**Background**

Research laboratories grow stacks of thin metal films on single wafers to study their magnetic and electrical behaviour. They need an ultra-high vacuum evaporation system: metals are heated in vacuum until their vapour settles on the wafer. One operator runs it, with about one wafer a week. We expect to build five systems a year. It is a premium product: clean films and easy service come before price.

**Goals**

- Base pressure below 5e-10 mbar after a bake, and below 5e-8 mbar during growth.
- Four metals ready in one run. Two melt as high as cobalt; two are like copper and need slow, steady rates.
- The two high-melting metals are switched by programme, each in under 0.5 s, from a thickness reading taken during growth.
- The wafer reaches 600 °C while turning at 15 rpm or more.
- Wedge-shaped films: a straight shadow edge crosses the whole exposed face and can be set to 0.1 mm.
- The operator can see the high-melting metals as they melt.
- One person refills the sources without a hoist.
- The main pump stays under vacuum while the chamber is open, and is shut off by itself if air or mains fails.

**Constraints**

- Wafers: 50.8 mm, SEMI M1.
- Bake: 24 hours, with no part of the main vessel's wall under 120 °C.
- Floor area: 3.2 m by 2.9 m, including supplies and controls. Compressors may stand in the service corridor.
- Mass: 1,250 kg at most.
- Site supplies: three-phase 200 V, cooling water at 20 °C and 4 bar, compressed air at 6 bar, liquid nitrogen and dry nitrogen.
- Small ports follow ISO 3669, so that the laboratory can add its own instruments.

## Design

## What the pressure asks of the walls

I plan on 500 l/s at the chamber, an estimate to be tested. At 5e-10 mbar that removes 2.5e-7 mbar l/s. Spread over roughly 4 m² of steel, each cm² may release 6e-12 mbar l/s. Unbaked stainless steel releases well over ten times that, so the vessel must be baked, and its fixed joints to air get copper gaskets on knife edges.

The gate opening is 184 mm. As an orifice it passes 11.6 l/s per cm² × 266 cm² = 3,090 l/s. In series with a 1,500 l/s cryopump that leaves 1,010 l/s before the losses of tubes and baffles.

Air presses on the 416 mm lid with 0.101 × π/4 × 416² = 13.7 kN. A solid plate 22 mm thick would see 1.24 × 0.101 × (208/22)² = 11 MPa; the top port roughly doubles this. The shell's hoop stress is only 0.101 × 416 / (2 × 4.76) = 4.4 MPa. Buckling is remote too: even an endless tube of this size holds 2.2 × 193,000 × (4.76 / 416)³ = 0.64 MPa, six times the air's pressure. With the mass limit in mind I stay at 4.76 mm, since 6.35 mm would add a third to every shell.

## Sources below, pumps behind

Molten metal must lie in open pockets, so the wafer faces down about 510 mm above them. That settles the rest.

| Question | Chosen | Rejected | Why |
|---|---|---|---|
| Reaching the sources | Source pot lowered 180 mm on a screw | Chamber lifted off a fixed floor | The chamber weighs about 160 kg and is bolted to the pumping arm: a hoist job |
| Main pump | Horizontal arm to the rear | Under the chamber | Sources and jack need that space |
| Sources | Two electron guns, two effusion cells | Four guns | Two of the metals need slow, steady rates, which a crucible held at a set temperature gives more easily than a beam |
| Main valve | Gate swinging in a round body, 494 mm across | Sliding gate | A 212 mm slide needs about 424 mm of housing, plus its stem's stroke outside |

The pot weighs about 72 kg. Its M24 × 3 spindle takes 60 turns for 180 mm. With friction of 0.15 in thread and collar, the 120 mm wheel needs about 55 N at its rim, and the thread holds by itself. Two bronze guide rods take the thread's torque and keep the pot upright.

## Four vapours that do not mix

Each gun runs at 4 kV and 0.75 A, so 3 kW. Its copper hearth carries water round three sides of the pocket. At 5 l/min the water warms by 3,000 / (0.083 × 4,186) = 8.6 K. The beam leaves below the hearth's top, behind an anode that hides the filament from the vapour. At 11.2 mT it curves with a radius of about 19 mm between the pole plates.

The cells tilt 10° toward the wafer. A partition between the guns keeps metal thrown back by one shutter out of the other pocket. A nitrogen-cooled shroud surrounds 230 mm of the vapour's path.

Each gun has its own shutter, switched from the thickness reading of a water-cooled quartz crystal beside the wafer. The atmosphere in the bellows pushes its rod inward with about 17 N. A 20 mm air cylinder with an 8 mm rod pulls back with 264 mm² × 0.6 MPa = 158 N. At 200 mm/s the 50 mm stroke takes 0.25 s.

## Turning and heating the wafer

A molybdenum holder rests by a narrow rim in a turning steel tube. Twelve 20 mm holes in the tube leave only thin webs to lead heat up to the bearing, which is dry and has 0.2 mm of clearance for hot running. The heater hangs from the top flange and comes out with it.

A 168 rpm gear motor stays in air. Magnets drive the shaft through a closed steel can, so no rotating seal can leak. Gears of 20 and 168 teeth give 168 × 20/168 = 20 rpm.

The mask needs a straight push, so it uses a welded bellows. One dial turn moves it 1.25 mm, and 25 marks make 0.05 mm each. Its edge travels from 25 mm before the wafer's centre to 25 mm beyond, over a 47 mm opening.

The blade runs 6 mm under the wafer, so each source throws the edge aside. The front gun lies 54 mm before the centre and shines past the blade's lower edge: 54 × 6.6 / 513 = 0.69 mm. The others lie beyond the centre and shine past the upper edge, the rear cell by 90 × 5.4 / 545 = 0.89 mm the other way. Each system comes with this table of what to add on the dial, in mm, for an edge wanted on the film; between the columns it changes evenly.

| Source | 23.5 mm before the centre | At the centre | 23.5 mm beyond |
|---|---|---|---|
| Front gun | -0.39 | -0.69 | -1.00 |
| Rear gun | +0.81 | +0.57 | +0.32 |
| Rear cell | +1.13 | +0.89 | +0.66 |
| Left cell | +0.56 | +0.33 | +0.09 |

Setting the nearest mark leaves 0.025 mm. A gap that is 0.3 mm out adds at most 0.3 × 114 / 545 = 0.06 mm, which still keeps within 0.1 mm. At 300 °C the rotor hangs 82 × 0.000017 × 280 = 0.4 mm lower, so films grown hot may need a table of their own. The melts' width blurs the edge over up to 0.3 mm; the table sets its middle.

The table counts from the chamber's axis. The smallest SEMI M1 wafer, 50.8 - 0.38 = 50.42 mm, has (51.4 - 50.42) / 2 = 0.49 mm of play to each side in its pocket, the holder (90 - 89) / 2 = 0.5 mm in the rotor, and the cold rotor 0.1 mm in its bearing, whose own clearance the rotor's weight takes up. So on the wafer the edges can lie up to 1.1 mm aside, all together while the stage stands still; if it turns between two films, this offset turns with it.

## A gate that shuts itself

The gate swings in with its seal clear of everything. Then a ring, moved by two air cylinders, presses it onto three pegs. If air or power fails, the actuator's springs swing the gate shut; only then does a cam valve release the ring. Two springs press it with about 390 N each. The shaft and both lift rods pass two elastomer seals each, with a pumped space between.

## Making five a year

Five systems do not pay for tooling, so shapes come from sheet, bar and plate.

| Pieces | Material | Process and what it asks |
|---|---|---|
| Chamber, pot and arm shells | 304L | Laser-cut, rolled, seam welded; ports bored to size after rolling |
| Lid, pot floor, valve body and cover | 304L | Turned from plate, then drilled and milled |
| Flanges | 304L | Turned knife edges; two shallow grooves let helium reach the gasket |
| Shroud skins | 304L, 1.52 mm | Cut flat, rolled, welded |
| Hearths | Oxygen-free copper | Milled, cross-drilled, plugged and brazed |
| Cathode blocks, insulator | Molybdenum, alumina | Milled; ground, with no thread in the ceramic |
| Hot cell parts | Tantalum, boron nitride | Rolled or folded sheet; turned or deposited |
| Wafer holder | Molybdenum | Turned |
| Shutter shafts, push rods | 304L | Ground bar with milled flats |
| Guide bushes, pinion, jack wheel | Bronze | Turned; the pinion hobbed |
| Lift cylinders | Aluminium 6061 | Turned, then drilled and milled |
| Frame | S235 box tube, 50 × 50 × 3 | Sawn, drilled in jigs, welded, powder coated |

Pumps, gauges, viewports, electrical feedthroughs, gun supplies, bearings, magnets, gaskets and the control cabinet are bought.

## Order of assembly

1. Weld and level the frame.
2. Build guns and cells into the pot and set it on its jack.
3. Weld the chamber, hang the shroud, then fit stage, mask, main shutter and gun shutters.
4. Lower the chamber onto three M20 studs and bolt it to the pot.
5. Add windows and instruments, then the arm on its saddle.
6. Bolt on the end plate with its cold well, the valve and the pumps.
7. Load a wafer, close the top, leak test, wind on heating tapes and foil.
8. Set up vane pump, gun supplies and control rack, connect the lines, bake.

## Check against the brief

| Target | Verdict |
|---|---|
| Below 5e-10 and 5e-8 mbar | To be tested |
| Wall at 120 °C or more | Not met under loose foil: about 125 to 170 °C estimated under tight foil, but only 100 °C at the coldest place under loose foil. Before release, more heating tape must go wherever loose foil leaves the wall under 120 °C; its power and the load on the bake transformer have to be worked out, and the bake tested over its 24 hours |
| Four metals in one run | Places met: two hearths, two crucibles; melting by beam and slow, steady rates from the cells to be tested |
| Programmed switching under 0.5 s | 0.25 s by calculation; to be tested |
| 600 °C | To be tested, with a 300 W heater |
| 15 rpm | 20 rpm at the motor's rated speed; to be tested hot |
| Shadow edge to 0.1 mm | Met on the dial: 0.05 mm a mark, across the whole opening. On the film each source throws the edge up to 1.1 mm aside; with the dial's table of corrections about 0.09 mm is left by calculation, if the gap is right within 0.3 mm. That counts from the chamber's axis; measured from the wafer's rim it is not met, as the play of wafer, holder and rotor can move the edges up to 1.1 mm; wafer, holder and rotor must first get seats that centre them. Before a system is handed over, the table is to be tested on films from each source, grown cold and hot; it costs a pause to reset the dial when the metal changes |
| View of the melts | Met: the front window's axis falls at 35° and reaches the chamber's axis 13 mm below the hearth tops. The melts lie 76 mm to either side, 245 mm beyond the port's inner edge; a line past that edge, 30 mm aside, comes out 30 - 46 × 189 / 245 = -5.5 mm from the window's middle, so each melt shows through the opposite half of the glass |
| Refilling without a hoist | Met: about 55 N at the wheel |
| Main pump isolated | Closing order met by springs and cam; tightness to be tested |
| 3.2 × 2.9 m | Met: about 2.80 × 2.55 m, without the helium compressor |
| 1,250 kg | 1,080 kg estimated; to be weighed |
| 50.8 mm wafers | Met: 51.4 mm pocket, for at most 50.8 + 0.38 = 51.18 mm |
| Site supplies | Rated for them; water flow to be tested |
| ISO 3669 ports | Met: one CF63 and three CF40 ports are left free |
| Cost | Not costed |

The model still lacks the added heating tape, the seats that centre wafer, holder and rotor, and the larger bore of the lift cylinders.

Weak spots, which I accept unless work on them is named:

- The cell shutters are turned by hand, so only the gun metals can be layered by programme.
- Ion pump and sublimator lie on the chamber's side of the gate and are vented with it.
- There is no load lock, so every wafer costs a vent and a new pump-down.
- The gate valve has elastomer seals in the high vacuum. This one stays open until the gas they give off has been worked out against the 2.5e-7 mbar l/s.
- With the chamber open, the atmosphere pushes the valve's ring back with 0.101 × π/4 × 194² = 3.0 kN. Springs and compressed air together hold it with 2 × (0.39 + 1.18) = 3.1 kN, a thin margin that is gone once the air falls under 5.6 bar; before release the lift cylinders need a larger bore. If the air fails, gate and ring move back together until the ring meets the cover, and the seal must be tested there too.
- The gun's beam path is calculated; no gun has yet been fired.

design.py (build123d, millimetres) builds the pieces and their assembly, and ends with product, the parts list, where each made piece names the folder of its shop programs. Its other words: bodies: what moves as one, the first standing still; joins: how the copies of a body hold; joints: a tree, each at 0 in the pose drawn; stops: copies that meet at the end of a range; couples: gears, screws, belts and cables; springs: their two ends; cables: drawn only; order: each copy with the way it comes from, and how far; show: about six seconds of the product at work; yearly: how many are made in a year; spec: the ratings, loads, sizes and flows of such a product; drives: what moves each axis; tools: tool points with their payload. Part 1 of 10:

FILE: design.py
"""Ultra-high vacuum evaporation system: two electron guns, two effusion cells, heated turning stage, cryopump and ion pump."""

from collections import namedtuple
from contextlib import contextmanager
from math import acos, ceil, cos, degrees, dist, pi, radians, sin, sqrt, tan
from random import Random

from build123d import *


# ---------------------------------------------------------------- sizes
# The chamber's axis is x = y = 0; the pumping arm runs along +y; azimuths count from +x toward +y.

# Knife-edge flanges. CF: ISO 3669; DN: the maker's own, with the same edge and as much bolt section to its length as a CF200.
# start: first bolt's angle; land: face to the tube's end; socket: the bore that takes the tube for welding.
Flange = namedtuple("Flange", "od thick bolts bolt circle start recess knife gasket tube wall land socket")
CF = {
    "CF16": Flange(34, 7.5, 6, 4, 27, 30, 21.4, 18.3, 16, 19.05, 1.6, 4, 19.15),
    "CF40": Flange(70, 12.7, 6, 6, 58.7, 30, 48.3, 41.9, 37, 38.1, 1.6, 6, 38.3),
    "CF63": Flange(114, 17.5, 8, 8, 92.2, 0, 82.5, 77.2, 63.7, 63.5, 1.6, 9, 63.7),
    "CF100": Flange(152, 20, 16, 8, 130.3, 11.25, 120.6, 115.3, 101.8, 101.6, 2.1, 10, 101.8),
    "CF160": Flange(203, 22, 20, 8, 181, 9, 171.4, 166.1, 152.6, 152.4, 2.1, 11, 152.7),
    "CF200": Flange(254, 24.5, 24, 8, 231.8, 7.5, 222.2, 216.9, 203.4, 203.2, 3.2, 12, 203.5),
    "DN320": Flange(410, 30, 20, 12, 372, 9, 340, 332, 320, 320, 4.76, 15, 320.4),
    "DN400": Flange(494, 35, 24, 12, 456, 7.5, 422, 414, 402, 400, 4.76, 15, 400.4),
    "DN416": Flange(510, 35, 20, 12, 474, 0, 438, 430, 418, 416, 4.76, 15, 416.4),
    "DN420": Flange(494, 28, 24, 12, 472, 7.5, 436, 428, 420, 428, 5, 0, 428.4),
}
BOLT_LENGTHS = {"CF16": 14, "CF40": 25, "CF63": 40, "CF100": 40, "CF160": 40, "CF200": 40, "DN320": 50, "DN400": 55, "DN416": 55, "DN420": 55}
KNIFE_TIP, KNIFE_FLOOR, KNIFE_ANGLE, KNIFE_BACK, GASKET_T = 0.65, 1.2, 20, 0.3, 2
KNIFE_ROOT = 0.4  # the cutter's radius at the foot of the recess's wall
KF_D, KF_RECESS, KF_RIM, KF_TUBE, KF_BORE, KF_WEB, KF_ANGLE, CUFF_L = 40, 26.2, 3, 28, 24, 3.9, 15, 36  # KF25, ISO 2861
CLAMP_HINGE_X, CLAMP_BOLT_X = -31.5, 35.5  # of its clamp
LUG_T, LUG_MOUTH = 1, (22, 0, 4.2)  # ring lug of an earth lead
LEAK_W, LEAK_DEPTH = 1.6, 0.6  # two grooves lead helium to the gasket in a leak test
CLEAR = {2: 2.4, 2.5: 2.9, 3: 3.4, 4: 4.4, 5: 5.5, 6: 6.7, 8: 8.4, 10: 11, 12: 14, 20: 22}
HEAD_SEAT_D, HEAD_SEAT_H = 11, 6.5  # counterbore for a cap screw M6
PITCH = {2: 0.4, 2.5: 0.45, 3: 0.5, 4: 0.7, 5: 0.8, 6: 1, 8: 1.25, 10: 1.5, 12: 1.75, 20: 2.5, 24: 3}

# Chamber and source pot
CHAMBER_D, WALL, PLATE = 416, 4.76, 19
CHAMBER_ID = CHAMBER_D - 2 * WALL
FLOOR_Z, SEAM_Z, LID_Z = 530, 685, 1299  # top of the pot's floor, source flange, underside of the lid
SHELL_Z, POT_TOP_Z = SEAM_Z + CF["DN416"].land, SEAM_Z - CF["DN416"].land
POT_PORT_R, POT_PORT_Z, WATER_PORT_R, WATER_Z = 265, 608, 250, 588
SEAM_TURN = -1.5  # the source flange's bolts pass between the shutters' ports
LID_T, LID_SPIGOT, LID_HOIST_CIRCLE, LID_HOIST_DEPTH = 22, 3, 320, 15.5  # three eye bolts DIN 580 M8, 13 long, lift the chamber
HOIST_DEPTH, HOIST_SEAT = 20, (26, 1)  # thread and spot face for an eye bolt DIN 580 M10, 17 long
GUIDE_D, GUIDE_PLAY, GUIDE_PILOT, GUIDE_THREAD, GUIDE_ANGLES = 16, 0.07, 15, 12, (81, 207)  # the pot's guide rods, between the source flange's bolts
WAFER_D, WAFER_T, WAFER_FLAT, WAFER_Z = 50.8, 0.28, 15.9, 1204  # SEMI M1 two-inch wafer
SHROUD_OD, SHROUD_ID, SHROUD_Z, SHROUD_H, SKIN, RIM = 360, 327, 890, 224, 1.52, 3.04
SHROUD_R, SHROUD_FEEDS, SHROUD_HANGERS, DUCT_Z = (SHROUD_OD + SHROUD_ID) / 4, (125, 145), (15, -110), 1005
SHROUD_TOP_Z, SHROUD_FEED_L = SHROUD_Z + SHROUD_H + 2 * RIM, 255
FEED_D, FEED_HOLE, FEED_BORE, FEED_BEND = 9.53, 9.6, 7.53, 20  # nitrogen pipes, 3/8 inch
SHROUD_EAR_R, SHROUD_EAR_W = 190, 14
FEED_SLEEVE_HOLE, FEED_SLEEVE_D, FEED_SLEEVE_BORE, FEED_SLEEVE_L = 24, 19, 18, 48  # thermal break of each nitrogen pipe

# Stage
MODULE, GEAR_TEETH, PINION_TEETH, BACKLASH, GEAR_Z, GEAR_W = 1.5, 168, 20, 0.15, 1268, 8  # the pinion, 33 across, comes out with its drive through the port
GEAR_SPREAD = 0.4  # on the centre distance: for the welded port's place and the hot gear's growth
STAGE_BEARING, STAGE_BEARING_Z = (100, 125, 13), 1284
MOUNT_D, MOUNT_T, MOUNT_CIRCLE, MOUNT_BOSS_D, MOUNT_BOSS_H = 184, 18, 166, 146, 3
LEDGE_D, LEDGE_T, ROTOR_COLLAR_D, ROTOR_COLLAR_H, PULLER_D, PULLER_CIRCLE = 105, 2, 111, 2.8, 12.7, 128
ROTOR_D, ROTOR_BORE, ROTOR_Z = 98, 90, WAFER_Z - 2
HEATER_Z, HEATER_T, HEATER_SCREW_X, SPACER_H, SHIELD_T = 1217, 2, 22, 7, 0.3
CAN_D, CAN_ROOF = 76, HEATER_T + 3 * SPACER_H + 2 * SHIELD_T
STEM_Z, STEM_FACE_Z, THERMOCOUPLE_AT = 1243, 1482, (-17, -17)
HANDLE_D, HANDLE_SPAN, HANDLE_H, HANDLE_BEND, HANDLE_SOCKET = 8, 104, 84, 16, 8

# Sources
GUN_R, GUN_AZIMUTHS, GUN_POST_H, GUN_BASE_T = 76, (-135, 45), 119, 6.35
CURRENT_AZIMUTHS, SWEEP_AZIMUTHS = (-170, 130), (-76, -48)  # feedthroughs of the guns' filaments, and of their sweep coils
HEARTH_L, HEARTH_W, HEARTH_H, HEARTH_THREAD = 60, 50, 40, 16  # the tap goes three pitches past the screws' tips
HEARTH_Z = FLOOR_Z + GUN_POST_H + GUN_BASE_T + HEARTH_H
POCKET_D, POCKET_H, POCKET_ANGLE = 29.6, 14.3, 15  # pocket for a 7 cc liner
GUN_POSTS, HEARTH_SCREWS, POLE_SCREWS = ((-41, -17), (-41, 17), (73, 0)), ((-23, 0), (23, 0)), ((-12, -33), (10, -33))
# At 4 kV the beam leaves the filament along +x, and 11.2 mT between the pole plates, with their stray field above, turn it through 270 degrees
# onto the pocket's middle. The spot moves 2 for 0.1 mT; a steady current in the sweep coils centres it. All that is live lies behind the anode or under the base.
FILAMENT_X, FILAMENT_Z, FILAMENT_D, FILAMENT_L, FILAMENT_WIRE, LEAD_D, LEAD_HOLE = 40.8, -21, 4, 12, 1, 3, 3.2
CATHODE_XS, CATHODE_YS, CATHODE_H, CATHODE_SCREW_AT, CATHODE_THREAD = (33.5, 43.5), (0.5, 14), 19, (37.5, 4.5), 6.5
CAVITY_W, CAVITY_H, CAVITY_DEPTH, JAW_H, CLAMP_Y, CLAMP_SCREW_L = 14, 6.4, 5.7, 3.2, 10.5, 6  # the filament's cavity, and the open jaws for its legs
LEAD_X, LEAD_DEPTH, LEAD_SCREW_Z = CATHODE_XS[1] - CLAMP_SCREW_L - LEAD_D + LEAD_HOLE / 2, 8, 4
INSULATOR_L, INSULATOR_H, INSULATOR_RIB, INSULATOR_PLAY, SHADE_W, SHADE_DEPTH, SHADE_Y = 48, 7, 1.5, 0.05, 2, 2.5, 16  # the insulator and its shadow grooves
EMITTER_X, CATHODE_Z, EMITTER_SCREW_L, BASE_WINDOW = sum(CATHODE_XS) / 2, INSULATOR_H - HEARTH_H, 12, (16, 34)
INSULATOR_SCREWS, CATHODE_SCREWS, LEAD_HOLES = ([(x, -y), (x, y)] for x, y in ((EMITTER_X, 20.5), CATHODE_SCREW_AT, (LEAD_X, CLAMP_Y)))
ANODE_X, ANODE_W, ANODE_SLOT, ANODE_SCREWS = 46.5, 46, (20, 12), ((24, -17), (24, 17))
POLE_XS, POLE_ZS, MAGNET_L, MAGNET_H, MAGNET_Z = (-52, 76), (-39, 8), 18, 22, -21
COIL_AT, COIL_D, COIL_L, COIL_CORE, COIL_CHEEK, LINER_WALL = (58, -5), 22, 13, 9, 1.5, 2.4
PARTITION_L, PARTITION_H, PARTITION_LEG, PARTITION_ARCH = 150, 215, 25, 110
PIPE_D, PIPE_BORE, PIPE_HOLE, PIPE_BEND, WATER_Y, FACE_SEAL_R, WATER_END_R = 6.35, 4.55, 6.4, 16, 18, 168, 345
CELL_AZIMUTHS, CELL_TILT, CELL_THROW, CELL_L, CELL_D, CELL_SHUTTER_OFF = (110, 160), 10, 520, 250, 32, 58
STROKE, ROD_D, BUSH_D, BUSH_L, BELLOWS, COLLAR_T, NOSE_D, NOSE_SOCKET = 50, 8, 12, 36, (20, 9, 25), 3, 22, 12
LIP_T, LIP_ROOT, LIP_RELIEF = 0.5, 16, 1.1  # a lip thin enough to melt together with the bellows' last diaphragm
WELD_LIP = (BELLOWS[0], 0), (BELLOWS[0], LIP_T), (LIP_ROOT, LIP_T), (LIP_ROOT, LIP_T + LIP_RELIEF)
GUN_BLADE_D, GUN_BLADE_HOLES, GUN_HOUSING_L, NOSE_L = 60, (42, 54), 120, 40
MASK_NECK_Z, MASK_PLATE_T, MASK_BARREL_L, MASK_CIRCLE, MASK_KEY_Z, MASK_REACH = 45, 16, 45, 34, 25, 225
MASK_BARREL_Z, MASK_PILOT, MASK_KEY_R, MASK_GRIP = MASK_NECK_Z + MASK_PLATE_T, 2, 14, 31
BLADE_T, FLAP_T, BLADE_HOLES = 1.21, 0.76, (6, 18)  # holes: from the shaft's tip

# Magnet drives: a knob's ring magnet turns a rotor through a closed can
Drive = namedtuple("Drive", "flange neck neck_z can can_bore shaft bearing knob swing screw set_screw pin")
DRIVES = {"Small": Drive("CF16", 19, 62, 13, 10.2, 5, "685", 40, 80, 2, 3, 2), "Large": Drive("CF40", 44, 66, 24, 20.5, 8, "608", 56, 45, 3, 6, 4)}
SNAP_RINGS = {"Small": (11.6, 9, 0.8), "Large": (22.7, 19.2, 1), "Stage": (128.2, 120.2, 2.5)}  # SB 11, SB 22 and SB 125: groove, inside, thickness
SHAFT_RINGS = {"Small": (6.7, 4.7, 0.7), "Large": (10.8, 7.6, 1), "Stage": (103.8, 97, 2.5)}  # SW 5, SW 8 and SW 100: outside, groove, thickness
RING_PLAY = 0.1
BEARINGS = {"685": (5, 6.9, 11, 5), "608": (8, 12.5, 22, 7), "6802": (15, 17.9, 24, 5), "6002": (15, 20.4, 32, 9)}  # bore, between the rings, outside, width
VACUUM_BEARINGS = [v.bearing for v in DRIVES.values()]
CAN_L, CAN_PIVOT_H, SKIRT, LOWER_BEARING_Z, STAGE_DROP, MOTOR_Z = 28, 5.1, 12, 4, 42, 60
RING_T, RING_STUBS = 20, {"CF100": 46, "CF63": 14}
FLAPS = {"CF100": (24.5, 78), "CF63": (16, 46)}  # shaft off the window's axis, width of the flap

# Pumping arm: sealing faces along y
ARM_Z, ARM_D, NECK_D, CONE_L = 1045, 400, 320, 45
JOINT_Y, RING_Y, PORT_RING_T, END_Y, VALVE_Y, CRYO_Y = 320, 730, 60, 1015, 1184, 1268
FRONT_CONE_Y, REAR_CONE_Y, RING_ROLL = 590, 905, 5  # small ends of the cones
ION_Y, ION_Z, INLET_Y, EYE_YS, EYE_BOSS_H = 440, 712, 870, (467, 807), 44
WELL_OD, WELL_ID, WELL_Y, WELL_L, WELL_FEEDS, FEED_Y, FEED_RISE = 300, 244, 830, 134, (-105, -35), 1085, 150  # 90 of free pipe let the cold well shrink
WELL_R = (WELL_OD + WELL_ID) / 4
BAFFLE_YS, BAFFLE_H = (700, 815), 60
DRUM_Y, DRUM_Z, DRUM_D = 1525, 1018, 270

# Pendulum valve: the gate swings in on a leaf, and a ring, which two sprung air cylinders move, then presses it on three pegs
VALVE_DEPTH, VALVE_FLOOR, VALVE_SOCKET, COVER_SOCKET, COVER_T = 70, 14, 8, 3, CF["DN420"].thick
GATE_D, GATE_T, GATE_BORE, GATE_BOSS, GATE_SWING, GATE_WAY = 212, 12, 184, 3, 60, 45
GATE_ARM, GATE_ARM_W, GATE_ARM_T, GATE_HUB_D, GATE_FOOT_T, GATE_SHAFT_D, GATE_SHAFT_PLAY = 200, 60, 3.04, 40, 9, 20, 0.5
PEG_D, PEG_H, PEG_R, PEG_ANGLES = 12, 12, 99, (5, 130, 248)  # clear of the leaf's sweep
SEAT_H, SEAT_NECK_D, SEAT_NECK_H, EAR_R, EAR_DROP, EAR_T = 28, 194, 13, 161, 7, 12.7
GATE_LIFT, LIFT_SPARE = 4, 2  # the ring's way to the gate, and the stroke that is left there
LIFT_D, LIFT_BORE, LIFT_FLOOR, LIFT_ROD_D, PISTON_H, SPIGOT, LIFT_CAP_T = 66, 50, 14, GATE_SHAFT_D, 10, 7, 8
SPRING_D, SPRING_WIRE, SPRING_COILS, SPRING_FREE, SPRING_L, SPRING_SEAT = 32, 4, 5, 60, 38, 3  # 400 N on the shut gate
GATE_HOUSING_D, GATE_HOUSING_H, GATE_PILOT, GATE_BEARING_ZS, ACTUATOR_Z = 98, 42, 2, (0, 30), 64

# Thickness monitor, and the nipples under ion gauge and roughing valve
GAUGE_NIPPLE, ROUGHING_NIPPLE = 82, 111
MONITOR_L, MONITOR_HEAD_R, MONITOR_PIPES = 410, 84, ((-7, 6), (7, 6))
MONITOR_UNIONS, MONITOR_CORNERS = (118, 163), (183, 202)  # feed and return, from the flange: staggered to leave room for spanners

# Frame
TUBE, TUBE_WALL, RAIL_X, BASE_Z, TOP_Z = 50, 3, 333, 110, 680
FRONT_POST_Y, SIDE_POST_Y, LEG_YS = -434, 175, (570, 1150, 1680)
FOOT_YS, FOOT_H, PAD_T, EARTH_YS = (FRONT_POST_Y, LEG_YS[0], LEG_YS[2]), 28, 20, (1300, -60)
RING_RAIL_Y = RING_Y + PORT_RING_T / 2
POST_D, FRONT_POST_Z, SIDE_POST_Z, FRONT_CHANNEL_Z, SIDE_CHANNEL_Z = 42.4, 775, 960, 826, 1019
CHANNEL_W, CHANNEL_H, CHANNEL_TIP = 84, 42, 45
BAR_Z, SHELF_T, SADDLE_T = 790, 3.04, 12.7

# What stands beside the frame
CONSOLE_X, CONSOLE_YS, CONSOLE_W, CONSOLE_DEPTH, CONSOLE_KNEE, CONSOLE_H, CONSOLE_SLOPE = -1336, (-3, 525), 528, 610, 775, 1087, 40
RACK_AT, RACK_W, RACK_DEPTH, RACK_H, RACK_TOP_Z = (-990, 1180, 0), 570, 810, 1615, 1580
U, PANEL_W, PANEL_T, PANEL_HOLES, PANEL_SEAT = 44.45, 482.6, 3.04, 465, 10  # IEC 60297, 19 inch
LANE, LANE_Y, LANE_DS = 18, 20, (4, 4, 12, 12, 14, 8, 9, 9, 8, 8, 12, 5, 10, 6, 5, 4)  # grommets in the rack's side: pitch, the first from the edge, bores
ENTRY_YS, ENTRY_ZS, GLAND_AT, GLAND_D, MAINS_D = (444, 760), (120, 180), (720, 225), 25, 16  # cable entries in the rack's side
BOARD_AT, BOARD_L, BOARD_W, BOARD_T, BOARD_Z = (160, -252), 110, 72, 1.6, 12  # interlock board on the gear plate
BOARD_HOLES = [(x * (BOARD_L / 2 - 5), y * (BOARD_W / 2 - 5)) for x in (-1, 1) for y in (-1, 1)]
BOARD_TERMINALS = {name: (17 * (k - 2), 7 - BOARD_W / 2) for k, name in enumerate(("supply", "water", "vacuum", "plugs", "coils"))}
VANE_PUMP_AT = (595, 1090, 0)
FOIL_T, FOIL_FACET, FOIL_RISE, TAPE_W, TAPE_T = 0.3, 25, 8, 16, 2

BASE, CUT = (Align.CENTER, Align.CENTER, Align.MIN), Mode.SUBTRACT
FLIP, ALONG_X, ALONG_Y = Rot(0, 180, 0), Rot(0, 90, 0), Rot(-90, 0, 0)
UP, DOWN = Vector(0, 0, 1), Vector(0, 0, -1)


def polar(r, angle):
    return r * cos(radians(angle)), r * sin(radians(angle))


def circle(d, count, start=0):
    return [polar(d / 2, start + 360 * k / count) for k in range(count)]


def aim(azimuth, r, z, rise=0, aside=0):
    """A port's sealing face: z looks out of the vessel, x is level."""
    out = Vector(*polar(cos(radians(rise)), azimuth), sin(radians(rise)))
    return Plane((*polar(r, azimuth), z), (*polar(1, azimuth + 90), 0), out).location * Pos(aside, 0, 0)


def arm_at(y):
    """On the arm's axis: z along the arm, y down."""
    return Pos(0, y, ARM_Z) * ALONG_Y


Port = namedtuple("Port", "size face length mitre", defaults=[0])


def wall_port(size, azimuth, r, z, rise=0, aside=0, proud=0):
    """proud: how far the tube stands into the vessel, to share its length with others"""
    inner = sqrt((CHAMBER_ID / 2) ** 2 - (CF[size].tube / 2 + abs(aside)) ** 2) - proud
    return Port(size, aim(azimuth, r, z, rise, aside), ceil((r - inner) / cos(radians(rise)) - CF[size].land), rise)


def lid_port(size, azimuth, r, z):
    return Port(size, Pos(*polar(r, azimuth), z) * Rot(0, 0, azimuth + 90), z - LID_Z - CF[size].land)


GUN_SHUTTERS, GUN_SHUTTER_R = ((-12, 775), (16, 757)), 290  # heading and height of each rod, which passes over its gun's pocket
MASK_R, MASK_Z, MONITOR_R, MAIN_SHUTTER_R, MAIN_SHUTTER_Z, LOWER_WINDOW_Z = 407, 1278, 245, 150, 1348, 983
WALL_PORTS = {
    "upper window": wall_port("CF100", -90, 288, 1180),
    "lower window": wall_port("CF100", -90, 288, LOWER_WINDOW_Z),
    "front window": wall_port("CF63", -48, 339, 920, 35),
    "right window": wall_port("CF63", -4, 285, 952, 45),
    "left window": wall_port("CF63", -135, 285, 900, 45),
    "mask": wall_port("CF40", -90, MASK_R, MASK_Z),
    "gauge": wall_port("CF40", -48, 265, 1125),
    "monitor": wall_port("CF40", -5, MONITOR_R, 1181, proud=6),
    "analyser": wall_port("CF40", -135, 265, 1112),
    "vent": wall_port("CF16", -135, 240, 1003),
    "rough gauge": wall_port("CF16", 160, 240, 1170),
    "front spare": wall_port("CF40", -21, 278, 886),
    "left spare": wall_port("CF40", -135, 278, 1259),
    "long spare": wall_port("CF40", -151, 345, 1238),
    "burst disc": wall_port("CF40", -168, 278, 1255),
    **{f"gun shutter {k + 1}": wall_port("CF40", way, GUN_SHUTTER_R, z, aside=polar(GUN_R, GUN_AZIMUTHS[k] - way)[1], proud=10 * k) for k, (way, z) in enumerate(GUN_SHUTTERS)},
}
LID_PORTS = {
    "top": lid_port("CF160", -90, 0, 1367),
    "main shutter": lid_port("CF40", -96, MAIN_SHUTTER_R, MAIN_SHUTTER_Z),
    "stage": lid_port("CF40", 73, MODULE * (GEAR_TEETH + PINION_TEETH) / 2 + GEAR_SPREAD, 1362),
}
POT_PORTS = {
    **{f"water {k + 1}": wall_port("CF63", azimuth, WATER_PORT_R, WATER_Z) for k, azimuth in enumerate(GUN_AZIMUTHS)},
    **{f"current {k + 1}": wall_port("CF40", azimuth, POT_PORT_R, POT_PORT_Z) for k, azimuth in enumerate(CURRENT_AZIMUTHS)},
    "spare current": wall_port("CF40", -100, 278, POT_PORT_Z),
    **{f"sweep {k + 1}": wall_port("CF40", azimuth, POT_PORT_R, POT_PORT_Z) for k, azimuth in enumerate(SWEEP_AZIMUTHS)},
    "spare": wall_port("CF63", -12, WATER_PORT_R, WATER_Z),
}
CELL_FACES = [aim(a, (CELL_THROW + CELL_L) * sin(radians(CELL_TILT)), WAFER_Z - (CELL_THROW + CELL_L) * cos(radians(CELL_TILT)), CELL_TILT - 90) for a in CELL_AZIMUTHS]
FLOOR_PORTS = {
    **{f"cell {k + 1}": Port("CF40", face, 99) for k, face in enumerate(CELL_FACES)},
    **{f"cell shutter {k + 1}": Port("CF16", face * Pos(0, CELL_SHUTTER_OFF, 0) * Rot(0, 0, 180), 74) for k, face in enumerate(CELL_FACES)},
}
PORT_RING = arm_at(RING_Y) * Rot(0, 0, RING_ROLL)
ARM_PORTS = {
    "ion pump": Port("CF160", Pos(0, ION_Y, ION_Z) * FLIP, 143),
    "roughing": Port("CF40", PORT_RING * Pos(240, 0, PORT_RING_T / 2) * ALONG_X, 43),
    "sublimator": Port("CF40", PORT_RING * Pos(-240, 0, PORT_RING_T / 2) * Rot(0, -90, 0), 43),
    "inlet": Port("CF40", Pos(345, INLET_Y, ARM_Z) * ALONG_X, 186),
}
COLD_HEAD = Pos(0, DRUM_Y, DRUM_Z) * ALONG_X
VALVE_CENTRE, GATE_PIVOT = Vector(*polar(GATE_ARM / 2, GATE_WAY)), Vector(*polar(GATE_ARM, GATE_WAY + GATE_SWING))
GATE_PLACE = Pos(GATE_PIVOT) * Rot(0, 0, GATE_WAY - GATE_SWING)  # x runs from the pivot to the open gate
LIFT_PLACES = [Pos(*polar(EAR_R, GATE_WAY + 90 * side)) * Rot(0, 0, GATE_WAY + 180 + 30 * side) for side in (1, -1)]  # x: the lower air port
GUN_ROD_REACH = [round(GUN_SHUTTER_R - polar(GUN_R, a - way)[0] - STROKE - GUN_BLADE_HOLES[0] + BLADE_HOLES[0]) for a, (way, _) in zip(GUN_AZIMUTHS, GUN_SHUTTERS)]
MAIN_REACH, CELL_REACH, STAGE_REACH = MAIN_SHUTTER_Z - WAFER_Z + 12, CELL_L + 4, 62

# ---------------------------------------------------------------- features; each works on the part that is being built


def rod(d, a, b, mode=Mode.ADD):
    a, b = Vector(a), Vector(b)
    with Locations(Plane(a, z_dir=b - a)):
        Cylinder(d / 2, (b - a).length, align=BASE, mode=mode)


def drill(d, a, b):
    rod(d, a, b, CUT)


def disc(d, z0, z1, *at, mode=Mode.ADD):
    with Locations(*[(x, y, z0) for x, y in at or [(0, 0)]]):
        Cylinder(d / 2, z1 - z0, align=BASE, mode=mode)


def bore(d, z0, z1, *at):
    disc(d, z0, z1, *at, mode=CUT)


def block(x0, x1, y0, y1, z0, z1, mode=Mode.ADD):
    with Locations((x0, y0, z0)):
        Box(x1 - x0, y1 - y0, z1 - z0, align=Align.MIN, mode=mode)


def lathe(*profile, mode=Mode.ADD):
    """Revolves (diameter, z) corners about z; a third number rounds that corner."""
    with BuildSketch(Plane.XZ) as section:
        Polygon(*[(d / 2, z) for d, z, *_ in profile], align=None)
        for d, z, radius in (corner for corner in profile if corner[2:]):
            fillet(section.vertices().sort_by_distance((d / 2, z, 0))[0], radius)
    revolve(section.sketch, Axis.Z, mode=mode)


def groove(od, root, z0, z1):
    lathe((root, z0), (od, z0), (od, z1), (root, z1), mode=CUT)


def prism(plane, corners, depth, mode=Mode.ADD):
    with BuildSketch(plane) as section:
        Polygon(*corners, align=None)
    extrude(section.sketch, depth, dir=plane.z_dir, mode=mode)


def pad(w, h, r, z0, z1, at=(0, 0), mode=Mode.ADD):
    with BuildSketch(Plane.XY.offset(z0)) as section:
        with Locations(at):
            RectangleRounded(w, h, r)
    extrude(section.sketch, z1 - z0, mode=mode)


def hexagon(flats, z0, z1, mode=Mode.ADD):
    prism(Plane.XY.offset(z0), circle(flats / cos(pi / 6), 6), z1 - z0, mode)


def knife_edge(size, hole):
    """The sealing face's corners, from the bore out to the flange's rim."""
    f = CF[size]
    foot = KNIFE_TIP + (f.recess - f.knife) / 2 * tan(radians(KNIFE_ANGLE))
    return [(hole, KNIFE_FLOOR), (f.knife - 2 * KNIFE_BACK, KNIFE_FLOOR), (f.knife, KNIFE_TIP), (f.recess, foot, KNIFE_ROOT), (f.recess, 0), (f.od - 1, 0), (f.od, 0.5)]


def bolt_circle(size):
    return circle(CF[size].circle, CF[size].bolts, CF[size].start)


def flange(size, hole=0, tapped=False, thick=None, both=False):
    """A flange whose face lies on z = 0 and looks to -z; both: a second face on its back."""
    f = CF[size]
    thick, face = thick or f.thick, knife_edge(size, hole)
    back = [(d, thick - z, *root) for d, z, *root in reversed(face)] if both else [(f.od, thick - 0.5), (f.od - 1, thick), (hole, thick)]
    lathe(*face, *back)
    bore(f.bolt if tapped else CLEAR[f.bolt], 0, thick, *bolt_circle(size))


def leak_angle(size):
    return (CF[size].start + 180 / CF[size].bolts) % (360 / CF[size].bolts)


def leak_grooves(size):
    with PolarLocations((CF[size].od + CF[size].recess) / 4, 2, leak_angle(size)):
        Box((CF[size].od - CF[size].recess) / 2 + 1, LEAK_W, LEAK_DEPTH, align=BASE, mode=CUT)


def clear_bore(size):
    return CF[size].tube - 2 * CF[size].wall


def port_holes(ports, own):
    """Bores for the ports' tubes, in a piece that stands at own."""
    for port in ports:
        with Locations(own.inverse() * port.face * FLIP):
            Cylinder(CF[port.size].socket / 2, port.length + CF[port.size].land + port.mitre + 2, align=BASE, mode=CUT)


def saddle_end(od, height, way):
    """Trims a rolled tube's end as it is cut in the flat, square to the wall, at height(x); way: toward the scrap."""
    rims = [[(x * share, y * share, height(x)) for x, y in circle(od, 72)] for share in (0.9, 1.1)]
    edge = Face.make_surface_from_curves(*[Edge.make_spline(rim, periodic=True, parameters=list(range(73))) for rim in rims])
    add(Solid.extrude(edge, way * od), mode=CUT)


def lifting_hole(size, z):
    """M10 with a spot face for an eye bolt, in the top of a heavy ring on the arm"""
    rim, (seat, sunk) = -CF[size].od / 2, HOIST_SEAT
    drill(seat, (0, rim + sunk, z), (0, rim, z))
    drill(10, (0, rim + sunk + HOIST_DEPTH, z), (0, rim, z))


def bent(d, hole, radius, *corners):
    """Rod or tube along straights and bends."""
    with BuildLine() as path:
        FilletPolyline(*corners, radius=radius)
    with BuildSketch(Plane(corners[0], z_dir=Vector(corners[1]) - Vector(corners[0]))) as section:
        Circle(d / 2)
        if hole:
            Circle(hole / 2, mode=CUT)
    sweep(section.sketch, path.wire())


def folded(thick, width, *corners):
    """A strip along x whose middle follows (y, z) corners; the inner radius is one thickness."""
    with BuildLine() as path:
        FilletPolyline(*[(0, y, z) for y, z in corners], radius=1.5 * thick)
    with BuildSketch(Plane((0, *corners[0]), (1, 0, 0), Vector(0, *corners[1]) - Vector(0, *corners[0]))) as section:
        Rectangle(width, thick)
    sweep(section.sketch, path.wire())


FLUTE_D, FLUTE_DEPTH, TICK_D, TICK_DEPTH, TICK_L = 6.35, 0.8, 1.2, 0.25, 5.5


def flutes(d, z0, z1, count):
    bore(FLUTE_D, z0, z1, *circle(d + FLUTE_D - 2 * FLUTE_DEPTH, count))


def ticks(d, z0, count):
    bore(TICK_D, z0, z0 + TICK_L, *circle(d + TICK_D - 2 * TICK_DEPTH, count, 180 / count))


def teeth(count, width):
    """Involute spur teeth of 20 degrees, one of them on +x."""
    pitch = MODULE * count / 2
    base, root, tip = pitch * cos(radians(20)), pitch - 1.25 * MODULE, pitch + MODULE
    unrolled = lambda r: tan(acos(min(base / r, 1))) - acos(min(base / r, 1))
    half = lambda r: degrees((pi * MODULE / 2 - BACKLASH) / 2 / pitch + unrolled(pitch) - unrolled(r))
    edges = []
    for k in range(count):
        middle, following = 360 * k / count, 360 * (k + 1) / count
        rise, fall = [polar(r, middle - half(r)) for r in (root, pitch, tip)], [polar(r, middle + half(r)) for r in (tip, pitch, root)]
        edges += [Edge.make_three_point_arc(*rise), Edge.make_line(rise[2], fall[0]), Edge.make_three_point_arc(*fall), Edge.make_line(fall[2], polar(root, following - half(root)))]
    extrude(Face(Wire(edges)), width, dir=UP)


def turned(*profile):
    with BuildPart() as piece:
        lathe(*profile)
    return piece.part


def sleeve(od, hole, length, lead_in=0):
    with BuildPart() as piece:
        disc(od, 0, length)
        if lead_in:
            chamfer(piece.edges().filter_by(GeomType.CIRCLE), lead_in)
        if hole:
            bore(hole, 0, length)
    return piece.part


PIECES = {}
STAINLESS, BLACK, ORANGE, CREAM = "stainless steel 304L", "#1d1f22 paint", "#b4501e paint", "#dcd8c4 plastic"


def made(*names, material=STAINLESS, finish="stainless", **more):
    PIECES.update({name: {"folder": name.lower().replace(" ", "_"), "material": material, "finish": finish, **more} for name in names})


def bought(name, what, material, finish, grams, **more):
    PIECES[name] = {"bought": what, "material": material, "finish": finish, "grams": grams, **more}


def thread(d, a, b, male=False, pitch=None):
    return {"male": male, "d": d, "pitch": pitch or PITCH[d], "from": list(a), "to": list(b)}


# ---------------------------------------------------------------- standard parts
HEX = {6: (10, 4, 5.2), 8: (13, 5.3, 6.8), 10: (16, 6.4, 8.4), 12: (18, 7.5, 10.8), 20: (30, 12.5, 18)}  # across flats, head, nut
WASHERS = {2: (5, 2.2), 3: (7, 3.2), 5: (10, 5.3), 6: (12, 6.4)}  # outside, bore
WAVE_T, TOOTHED_T, EARTH_SCREW_L = 0.5, 0.7, 12
CAP = {2: (3.8, 1.5), 2.5: (4.5, 2), 3: (5.5, 2.5), 4: (7, 3), 5: (8.5, 4), 6: (10, 5), 8: (13, 6)}  # head, key


def make_hex_bolt(d, length):
    with BuildPart() as bolt:
        hexagon(HEX[d][0], 0, HEX[d][1])
        disc(d, -length, 0)
    return bolt.part


def make_cap_screw(d, length):
    with BuildPart() as screw:
        lathe((0, -length), (d, -length), (d, 0), (CAP[d][0], 0), (CAP[d][0], d), (0, d))
        hexagon(CAP[d][1], d / 2, d, CUT)
    return screw.part


def make_vented_screw(d, length):
    """Drilled through, so that no air stays trapped under its tip."""
    with BuildPart() as screw:
        add(make_cap_screw(d, length))
        bore(d / 4, -length, d)
    return screw.part


def make_button_screw(d, length):
    with BuildPart() as screw:
        lathe((0, -length), (d, -length), (d, 0), (1.9 * d, 0), (1.9 * d, 0.1 * d), (1.5 * d, 0.35 * d), (0.8 * d, 0.55 * d), (0, 0.55 * d))
        hexagon(0.6 * d, 0.2 * d, d, CUT)
    return screw.part


def make_set_screw(d, length):
    with BuildPart() as screw:
        disc(d, -length, 0)
        hexagon(d / 2, -d / 2, 0, CUT)
    return screw.part


def make_stud(d, length):
    return turned((0, -length), (d, -length), (d, -1), (d - 2, 0), (0, 0))


def make_nut(d):
    with BuildPart() as nut:
        hexagon(HEX[d][0], 0, HEX[d][2])
        bore(d, 0, HEX[d][2])
    return nut.part


def make_wave_washer(d):
    return sleeve(*WASHERS[d], WAVE_T)


def make_earth_lug():
    with BuildPart() as lug:
        disc(12, 0, LUG_T)
        block(0, 12, -3, 3, 0, LUG_T)
        rod(8, (10, 0, LUG_MOUTH[2]), LUG_MOUTH)
        bore(6.4, 0, LUG_T)
    return lug.part


def make_earth_screw():
    with BuildPart() as screw:
        add(Pos(0, 0, TOOTHED_T) * make_cap_screw(6, EARTH_SCREW_L))
        disc(WASHERS[6][0], 0, TOOTHED_T)
    return screw.part


def make_earth_nut():
    with BuildPart() as nut:
        add(Pos(0, 0, TOOTHED_T) * make_nut(6))
        add(sleeve(*WASHERS[6], TOOTHED_T))
    return nut.part


def make_inner_ring(size):
    hole, between, _, width = BEARINGS[size]
    return sleeve(between, hole, width)


def make_outer_ring(size):
    _, between, od, width = BEARINGS[size]
    return sleeve(od, between + 0.1, width)


def make_stop_pin():
    return sleeve(DRIVES["Large"].pin, 0, 12, 0.4)


def make_gasket(size):
    """Drawn with the grooves that the two knife edges bite."""
    f, half = CF[size], GASKET_T / 2
    bite = half - KNIFE_TIP
    inner, outer = f.knife - 2 * KNIFE_BACK * bite / (KNIFE_FLOOR - KNIFE_TIP), f.knife + 2 * bite / tan(radians(KNIFE_ANGLE))
    face = [(f.gasket, half), (inner, half), (f.knife, KNIFE_TIP), (outer, half), (f.recess - 0.75, half), (f.recess - 0.15, half - 0.3)]
    return turned(*face, *[(d, -z) for d, z in reversed(face)])


PIECES["Stop pin"] = {"bought": "ISO2338 4x12", "material": "stainless steel 304", "finish": "stainless"}
PIECES["Nut M6"] = {"bought": "ISO4032 M6", "material": "stainless steel 304", "finish": "stainless"}  # unplated: three are welded on as earthing points
bought("Earth screw", "cap screw M6 x 12 with captive toothed washer", "stainless steel 304", "stainless", 6, threads=[thread(6, (0, 0, 0), (0, 0, TOOTHED_T - EARTH_SCREW_L), True)])
bought("Earth nut", "hexagon nut M6 with captive toothed washer", "stainless steel 304", "stainless", 3, threads=[thread(6, (0, 0, TOOTHED_T), (0, 0, TOOTHED_T + HEX[6][2]))])
bought("Earth lug", "crimp ring terminal M6, 10 mm2", "copper", "tin", 3)

# ---------------------------------------------------------------- flanges and ports


def make_flange(size, tapped):
    f = CF[size]
    with BuildPart() as ring:
        flange(size, clear_bore(size), tapped)
        bore(f.socket, f.land, f.thick)
        leak_grooves(size)
    return ring.part


GUIDES = [polar(CF["DN416"].circle / 2, angle) for angle in GUIDE_ANGLES]


def make_dn416_plain_flange():
    """The chamber's: the guide rods are screwed into it, each centred by a bore."""
    with BuildPart() as ring:
        add(make_flange("DN416", False))
        bore(GUIDE_THREAD, 0, CF["DN416"].thick, *GUIDES)
        bore(GUIDE_D, 0, GUIDE_PILOT, *GUIDES)
    return ring.part


def make_dn416_tapped_flange():
    """The pot's: it slides on the guide rods."""
    with BuildPart() as ring:
        add(make_flange("DN416", True))
        bore(GUIDE_D, 0, CF["DN416"].thick, *[(-x, y) for x, y in GUIDES])
    return ring.part


def make_blank(size):
    with BuildPart() as blank:
        flange(size)
        leak_grooves(size)
    return blank.part


def make_port_tube(size, length, mitre=0):
    with BuildPart() as tube:
        add(sleeve(CF[size].tube, clear_bore(size), length + mitre))
        if mitre:
            split(bisect_by=Plane((0, 0, length), z_dir=(0, sin(radians(mitre)), cos(radians(mitre)))), keep=Keep.BOTTOM)
    return tube.part


def kf_back(d):
    """From a KF flange's face to its sloping back, at a diameter."""
    return KF_RIM + (KF_D - d) / 2 * tan(radians(KF_ANGLE))


def kf_end(length):
    """A KF25 flange on its tube; the face lies on z = 0 and looks to -z."""
    return turned((KF_BORE, 2.5), (KF_RECESS, 2.5), (KF_RECESS, 0), (KF_D, 0), (KF_D, KF_RIM), (KF_TUBE, kf_back(KF_TUBE)), (KF_TUBE, length), (KF_BORE, length))


def make_hose_cuff():
    with BuildPart() as cuff:
        add(kf_end(CUFF_L))
        disc(32, 16, CUFF_L)
        bore(KF_BORE, 0, CUFF_L)
    return cuff.part


def make_centering_ring():
    half = [(KF_BORE, 4), (26, 4), (26, KF_WEB / 2), (38, KF_WEB / 2, 1.8)]
    return turned(*half, *[(d, -z, *rounded) for d, z, *rounded in reversed(half)])


def make_clamp_half():
    flank = [(d, KF_WEB / 2 + kf_back(d)) for d in (30, KF_D + 2)]
    with BuildPart() as half:
        disc(55, -8, 8)
        block(-32, CLAMP_BOLT_X + 6, 0, 9, -8, 8)
        block(-40, 50, -30, 1, -8, 8, CUT)
        block(-40, CLAMP_HINGE_X + 6.5, -10, 6.5, -8, 0, CUT)  # room for the other half's knuckle
        disc(12, 0, 8, (CLAMP_HINGE_X, 0))
        block(CLAMP_BOLT_X - 2.7, 50, 0, 9, -2.7, 2.7, CUT)
        bore(32, -8, 8)
        lathe(*flank, *[(d, -z) for d, z in reversed(flank)], mode=CUT)
    return half.part


def make_clamp_bolt():
    """The swing bolt with its wing nut."""
    with BuildPart() as bolt:
        for d, y0, y1 in ((5, -25, 13), (10, 9, 13), (11, -17, -9)):
            rod(d, (CLAMP_BOLT_X, y0, 0), (CLAMP_BOLT_X, y1, 0))
        block(CLAMP_BOLT_X - 1.5, CLAMP_BOLT_X + 1.5, -23, -13, -13, 13)
    return bolt.part


KF_CLAMP = "swing clamp for KF25 flanges, two hinged halves, wing nut M5"
bought("Hose cuff", "KF25 end of a vacuum hose, crimped on", "stainless steel 304", "stainless", 85)
bought("Centering ring", "centering ring KF25, stainless, with its FKM O-ring seal 28 x 5", "stainless steel 304 and FKM", "stainless", 11.4)
bought("Clamp half", KF_CLAMP, "aluminium", "aluminium", 26)
bought("Clamp bolt", KF_CLAMP, "zinc steel", "zinc steel", 14)

# ---------------------------------------------------------------- chamber
MOUNT_SCREWS, HOOK_REACH, HOOK_T = circle(MOUNT_CIRCLE, 4, 45), 166, 6.35
MOUNT_DOWELS, DOWEL_D, DOWEL_OUT, LID_HOISTS = circle(MOUNT_CIRCLE, 2), DRIVES["Large"].pin, 4, circle(LID_HOIST_CIRCLE, 3, 50)
SHROUD_HOLES, SHROUD_SCREWS = [polar(SHROUD_R, a) for a in SHROUD_FEEDS], [polar(SHROUD_EAR_R, a) for a in SHROUD_HANGERS]
CHANNEL_FOLD = [(side * (CHANNEL_W - WALL) / 2, z) for side, z in ((-1, CHANNEL_H), (-1, WALL / 2), (1, WALL / 2), (1, CHANNEL_H))]


def make_chamber_shell():
    with BuildPart() as shell:
        add(sleeve(CHAMBER_D, CHAMBER_ID, LID_Z + LID_SPIGOT - SHELL_Z))
        drill(CF["DN400"].socket, (0, 0, ARM_Z - SHELL_Z), (0, CHAMBER_D, ARM_Z - SHELL_Z))
        port_holes(WALL_PORTS.values(), Pos(0, 0, SHELL_Z))
    return shell.part


def make_chamber_lid():
    """Its spigot centres it in the shell for the weld inside."""
    spigot = CHAMBER_ID - 0.5
    with BuildPart() as lid:
        lathe((0, 0), (spigot, 0), (spigot, LID_SPIGOT), (CHAMBER_D, LID_SPIGOT), (CHAMBER_D, LID_T - 2), (CHAMBER_D - 4, LID_T), (0, LID_T))
        port_holes(LID_PORTS.values(), Pos(0, 0, LID_Z))
        bore(6, 0, 11, *MOUNT_SCREWS)
        bore(DOWEL_D + 0.1, 0, DOWEL_OUT + 2, *MOUNT_DOWELS)
        bore(FEED_SLEEVE_HOLE, 0, LID_T, *SHROUD_HOLES)
        bore(8, LID_T - LID_HOIST_DEPTH, LID_T, *LID_HOISTS)
    return lid.part


def make_arm_stub():
    """It is set through the chamber's wall and welded from the inside."""
    with BuildPart() as stub:
        add(sleeve(ARM_D, ARM_D - 2 * WALL, JOINT_Y - CF["DN400"].land))
        saddle_end(ARM_D, lambda x: sqrt(CHAMBER_ID ** 2 / 4 - x * x), DOWN)
    return stub.part


def channel(length):
    """A folded foot, open at the top; its jack stud stands at the origin."""
    folded(WALL, 2 * length, *CHANNEL_FOLD)
    prism(Plane.XZ.offset(-CHANNEL_W), [(CHANNEL_TIP, -1), (length + 1, -1), (length + 1, CHANNEL_H + 1), (CHANNEL_TIP - 19, CHANNEL_H + 1), (CHANNEL_TIP, CHANNEL_H - 18)], 2 * CHANNEL_W, CUT)
    bore(CLEAR[20], 0, WALL)


def make_front_channel():
    with BuildPart() as foot:
        channel(-FRONT_POST_Y - sqrt(CHAMBER_D ** 2 - (CHANNEL_W - 2 * WALL) ** 2) / 2 - 0.1)
        bore(CHAMBER_D, 0, CHANNEL_H, (FRONT_POST_Y, 0))
    return foot.part


def make_side_channel():
    with BuildPart() as foot:
        channel(RAIL_X - sqrt(ARM_D ** 2 / 4 - (ARM_Z - SIDE_CHANNEL_Z - WALL) ** 2) - 0.1)
        drill(ARM_D, (-RAIL_X, -CHANNEL_W, ARM_Z - SIDE_CHANNEL_Z), (-RAIL_X, CHANNEL_W, ARM_Z - SIDE_CHANNEL_Z))
    return foot.part


SLEEVES = [Port("CF100", aim(-90, SHROUD_OD / 2, LOWER_WINDOW_Z), 25), Port("CF200", aim(90, SHROUD_OD / 2, DUCT_Z), 52)]


def shroud_skin(od):
    """Its openings are cut in the flat, so their edges point to the axis."""
    r = od / 2 - SKIN
    with BuildPart() as skin:
        add(sleeve(od, 2 * r, SHROUD_H))
        for port in SLEEVES:
            rims = [[(x * far / sqrt(r * r - x * x), y, far) for x, y in circle(CF[port.size].socket, 36)] for far in (r / 2, od)]
            opening = Solid.make_loft([Wire(Edge.make_spline(rim, periodic=True, parameters=list(range(37)))) for rim in rims], ruled=True)
            add(Pos(0, 0, -SHROUD_Z - RIM) * port.face * Pos(0, 0, -SHROUD_OD / 2) * opening, mode=CUT)
    return skin.part


def make_shroud_outer_skin():
    return shroud_skin(SHROUD_OD)


def make_shroud_inner_skin():
    return shroud_skin(SHROUD_ID + 2 * SKIN)


def shroud_sleeve(port):
    """Both ends are cut to the skins' curve."""
    with BuildPart() as tube:
        od = CF[port.size].tube
        add(sleeve(od, od - 2 * SKIN, port.length + 5))
        for d, way in ((SHROUD_OD + 1, DOWN), (SHROUD_ID - 1, UP)):
            saddle_end(od, lambda x: SHROUD_OD / 2 + 1 - sqrt(d * d / 4 - x * x), way)
    return tube.part


def make_shroud_window_sleeve():
    return shroud_sleeve(SLEEVES[0])


def make_shroud_duct_sleeve():
    return shroud_sleeve(SLEEVES[1])


def make_shroud_bottom_ring():
    return sleeve(SHROUD_OD, SHROUD_ID, RIM)


def make_shroud_top_ring():
    with BuildPart() as ring:
        add(make_shroud_bottom_ring())
        with BuildSketch():
            for azimuth in SHROUD_HANGERS:
                with Locations(Rot(0, 0, azimuth)):
                    SlotCenterPoint(((SHROUD_R + SHROUD_EAR_R) / 2, 0), (SHROUD_EAR_R, 0), SHROUD_EAR_W)
        extrude(amount=RIM)
        bore(CLEAR[5], 0, RIM, *SHROUD_SCREWS)
        bore(FEED_HOLE, 0, RIM, *SHROUD_HOLES)
    return ring.part


def make_shroud_feed_tube():
    return sleeve(FEED_D, FEED_BORE, SHROUD_FEED_L)


def make_feed_sleeve():
    """Its foot is welded to the plate's vacuum face and its cap to the cold pipe; the thin wall between them lets in 2 W"""
    foot, cap = FEED_SLEEVE_HOLE - 0.1, FEED_SLEEVE_L - 1.5
    return turned((FEED_SLEEVE_BORE, 0), (foot, 0), (foot, 4), (FEED_SLEEVE_D, 4), (FEED_SLEEVE_D, FEED_SLEEVE_L), (FEED_HOLE, FEED_SLEEVE_L), (FEED_HOLE, cap), (FEED_SLEEVE_BORE, cap))


def make_nitrogen_coupling():
    with BuildPart() as coupling:
        disc(14, -16, 16)
        for z0, z1 in ((-16, -3), (0, 6)):
            hexagon(17.5, z0, z1)
        bore(FEED_D, -16, 0)
        bore(7, 0, 16)
    return coupling.part


def make_shroud_hanger():
    top = LID_Z - SHROUD_TOP_Z
    return turned((5, 0), (10, 0), (10, top), (0, top), (0, 12), (5, 12))


def make_earthing_hook():
    with BuildPart() as hook:
        with BuildSketch():
            Polygon((-HOOK_REACH - 7, -6), (10, -10.5), (10, 10.5), (-HOOK_REACH - 7, 6), align=None)
        extrude(amount=HOOK_T)
        fillet(hook.edges().filter_by(Axis.Z), 5)
        bore(CLEAR[8], 0, HOOK_T)
        bore(CLEAR[6], 0, HOOK_T, (-HOOK_REACH, 0))
    return hook.part


made("Chamber shell", "Chamber lid", "Arm stub", "Front channel", "Side channel", "Shroud outer skin", "Shroud inner skin", "Shroud bottom ring",
     "Shroud top ring", "Shroud window sleeve", "Shroud duct sleeve", "Shroud feed tube", "Feed sleeve", "Shroud hanger", "Earthing hook")
bought("Nitrogen coupling", "compression coupling, tube 3/8 to a liquid nitrogen line", "stainless steel 316", "stainless", 35)

# ---------------------------------------------------------------- magnet drives
LOCK_ANGLE, LOCK_DROP, LOCK_L, PIN_DROP, PIN_DEPTH, NOTCH_H, HUB_Z = 70, 4.5, 12, 10, 6.5, 4.5, 20
KNOB_FLUTES, KNOB_FLUTE_Z, KNOB_TICKS, KNOB_WAIST = 16, 6, 36, (52, 23, 26.5)  # the waist under the cap: diameter, from, to
SPACERS = {"Small": ((6.35, 5.15), (10.9, 9)), "Large": ((12, 8.2), (21.9, 19))}  # inner and outer: outside, bore
FLAT_DEPTH, SCREW_FLAT = 1, 8  # flats on the shafts: their depth, and their length under a set screw
MAIN_ARM, CELL_ARM = (off - DRIVES[size].shaft / 2 + FLAT_DEPTH for off, size in ((MAIN_SHUTTER_R, "Large"), (CELL_SHUTTER_OFF, "Small")))


def rotor_room(size, drop=0):
    """Both bearings slide into one bore, between a shoulder and a snap ring"""
    v, (ring, _, thick) = DRIVES[size], SNAP_RINGS[size]
    seat = BEARINGS[v.bearing][2]
    bore(seat, -drop, v.neck_z - 2 - drop)
    bore(v.can_bore, v.neck_z - 2 - drop, v.neck_z + 20 - drop)
    bore(ring, LOWER_BEARING_Z - thick - RING_PLAY - drop, LOWER_BEARING_Z - drop)


def rotor_screw_z(v):
    return v.neck_z + 5

def drive_body(v):
    top = v.neck_z + CAN_L
    flange(v.flange)
    lathe((0, 2), (v.neck, 2), (v.neck, v.neck_z), (v.can, v.neck_z), (v.can, top), (8, top), (8, top + CAN_PIVOT_H), (0, top + CAN_PIVOT_H))
    bore(5, top - 2, top + 6)


def knob_notch(v):
    return [(0, v.pin / 2), (v.knob, v.pin / 2), *[tuple(Vector(x, -v.pin / 2).rotate(Axis.Z, -v.swing))[:2] for x in (v.knob, 0)]]


def drive_knob(v):
    """Its origin lies on the end of the housing's neck. The notch in the skirt meets the stop pin at both ends."""
    top = CAN_L + CAN_PIVOT_H - RING_PLAY
    lathe((v.neck + 0.1, -SKIRT), (v.knob, -SKIRT), (v.knob, top - 3), (v.knob - 6, top), (8.1, top), (8.1, CAN_L + 0.1),
          (v.can + 0.5, CAN_L + 0.1), (v.can + 0.5, 20.5), (v.neck + 0.1, 20.5))
    prism(Plane.XY.offset(-SKIRT), knob_notch(v), NOTCH_H, CUT)
    drill(3, (0, 0, -LOCK_DROP), (*polar(v.knob, LOCK_ANGLE), -LOCK_DROP))
    flutes(v.knob, KNOB_FLUTE_Z, top, KNOB_FLUTES)


def make_main_shutter_housing():
    v = DRIVES["Large"]
    with BuildPart() as housing:
        drive_body(v)
        rotor_room("Large")
        drill(v.pin, (v.neck / 2 - PIN_DEPTH, 0, v.neck_z - PIN_DROP), (v.neck, 0, v.neck_z - PIN_DROP))
    return housing.part


def make_main_shutter_knob():
    v = DRIVES["Large"]
    with BuildPart() as knob:
        drive_knob(v)
        groove(v.knob, *KNOB_WAIST)
        ticks(v.knob, -SKIRT, KNOB_TICKS)
    return knob.part


def make_rotary_feedthrough_body():
    v = DRIVES["Small"]
    with BuildPart() as body:
        drive_body(v)
        rod(v.pin, (0, 0, v.neck_z - PIN_DROP), (v.neck / 2 + 5, 0, v.neck_z - PIN_DROP))
        lathe((0, 0), (8, 0), (8, LOWER_BEARING_Z), (11, LOWER_BEARING_Z), (11, v.neck_z - 2), (0, v.neck_z - 2), mode=CUT)
        add(Pos(0, 0, v.neck_z + CAN_L + CAN_PIVOT_H) * make_button_screw(5, 6))
    return body.part


def make_rotary_feedthrough_knob():
    with BuildPart() as knob:
        drive_knob(DRIVES["Small"])
        add(lock_place(DRIVES["Small"]) * make_lock_screw())
    return knob.part


def make_rotary_feedthrough_hub():
    v = DRIVES["Small"]
    return turned((v.shaft, LOWER_BEARING_Z), (10.9, LOWER_BEARING_Z), (10.9, v.neck_z - 2), (0, v.neck_z - 2), (0, HUB_Z), (v.shaft, HUB_Z))


def make_knob_magnet(size):
    v = DRIVES[size]
    return sleeve(v.neck, v.can + 0.4, 20)


def make_rotor_magnet(size):
    v = DRIVES[size]
    hub, od = BEARINGS[v.bearing][1] - 0.2, v.can_bore - 0.6
    with BuildPart() as magnet:
        lathe((v.shaft, v.neck_z - 2), (hub, v.neck_z - 2), (hub, v.neck_z + 1), (od, v.neck_z + 1), (od, v.neck_z + 19), (v.shaft, v.neck_z + 19))
        drill(3, (0, 0, rotor_screw_z(v)), (0, od, rotor_screw_z(v)))
    return magnet.part


def bearing_gap(v):
    return v.neck_z - 2 - LOWER_BEARING_Z - 2 * BEARINGS[v.bearing][3]


def make_inner_spacer(size):
    """Between the bearings' inner rings"""
    v = DRIVES[size]
    return sleeve(*SPACERS[size][0], bearing_gap(v))


def make_outer_spacer(size):
    """Between their outer rings"""
    v = DRIVES[size]
    return sleeve(*SPACERS[size][1], bearing_gap(v))


def split_ring(od, hole, thick):
    with BuildPart() as ring:
        add(sleeve(od, hole, thick))
        block(0, od, -od / 8, od / 8, 0, thick, CUT)
    return ring.part


def make_snap_ring(size):
    return split_ring(*SNAP_RINGS[size])


def make_shaft_ring(size):
    return split_ring(*SHAFT_RINGS[size])
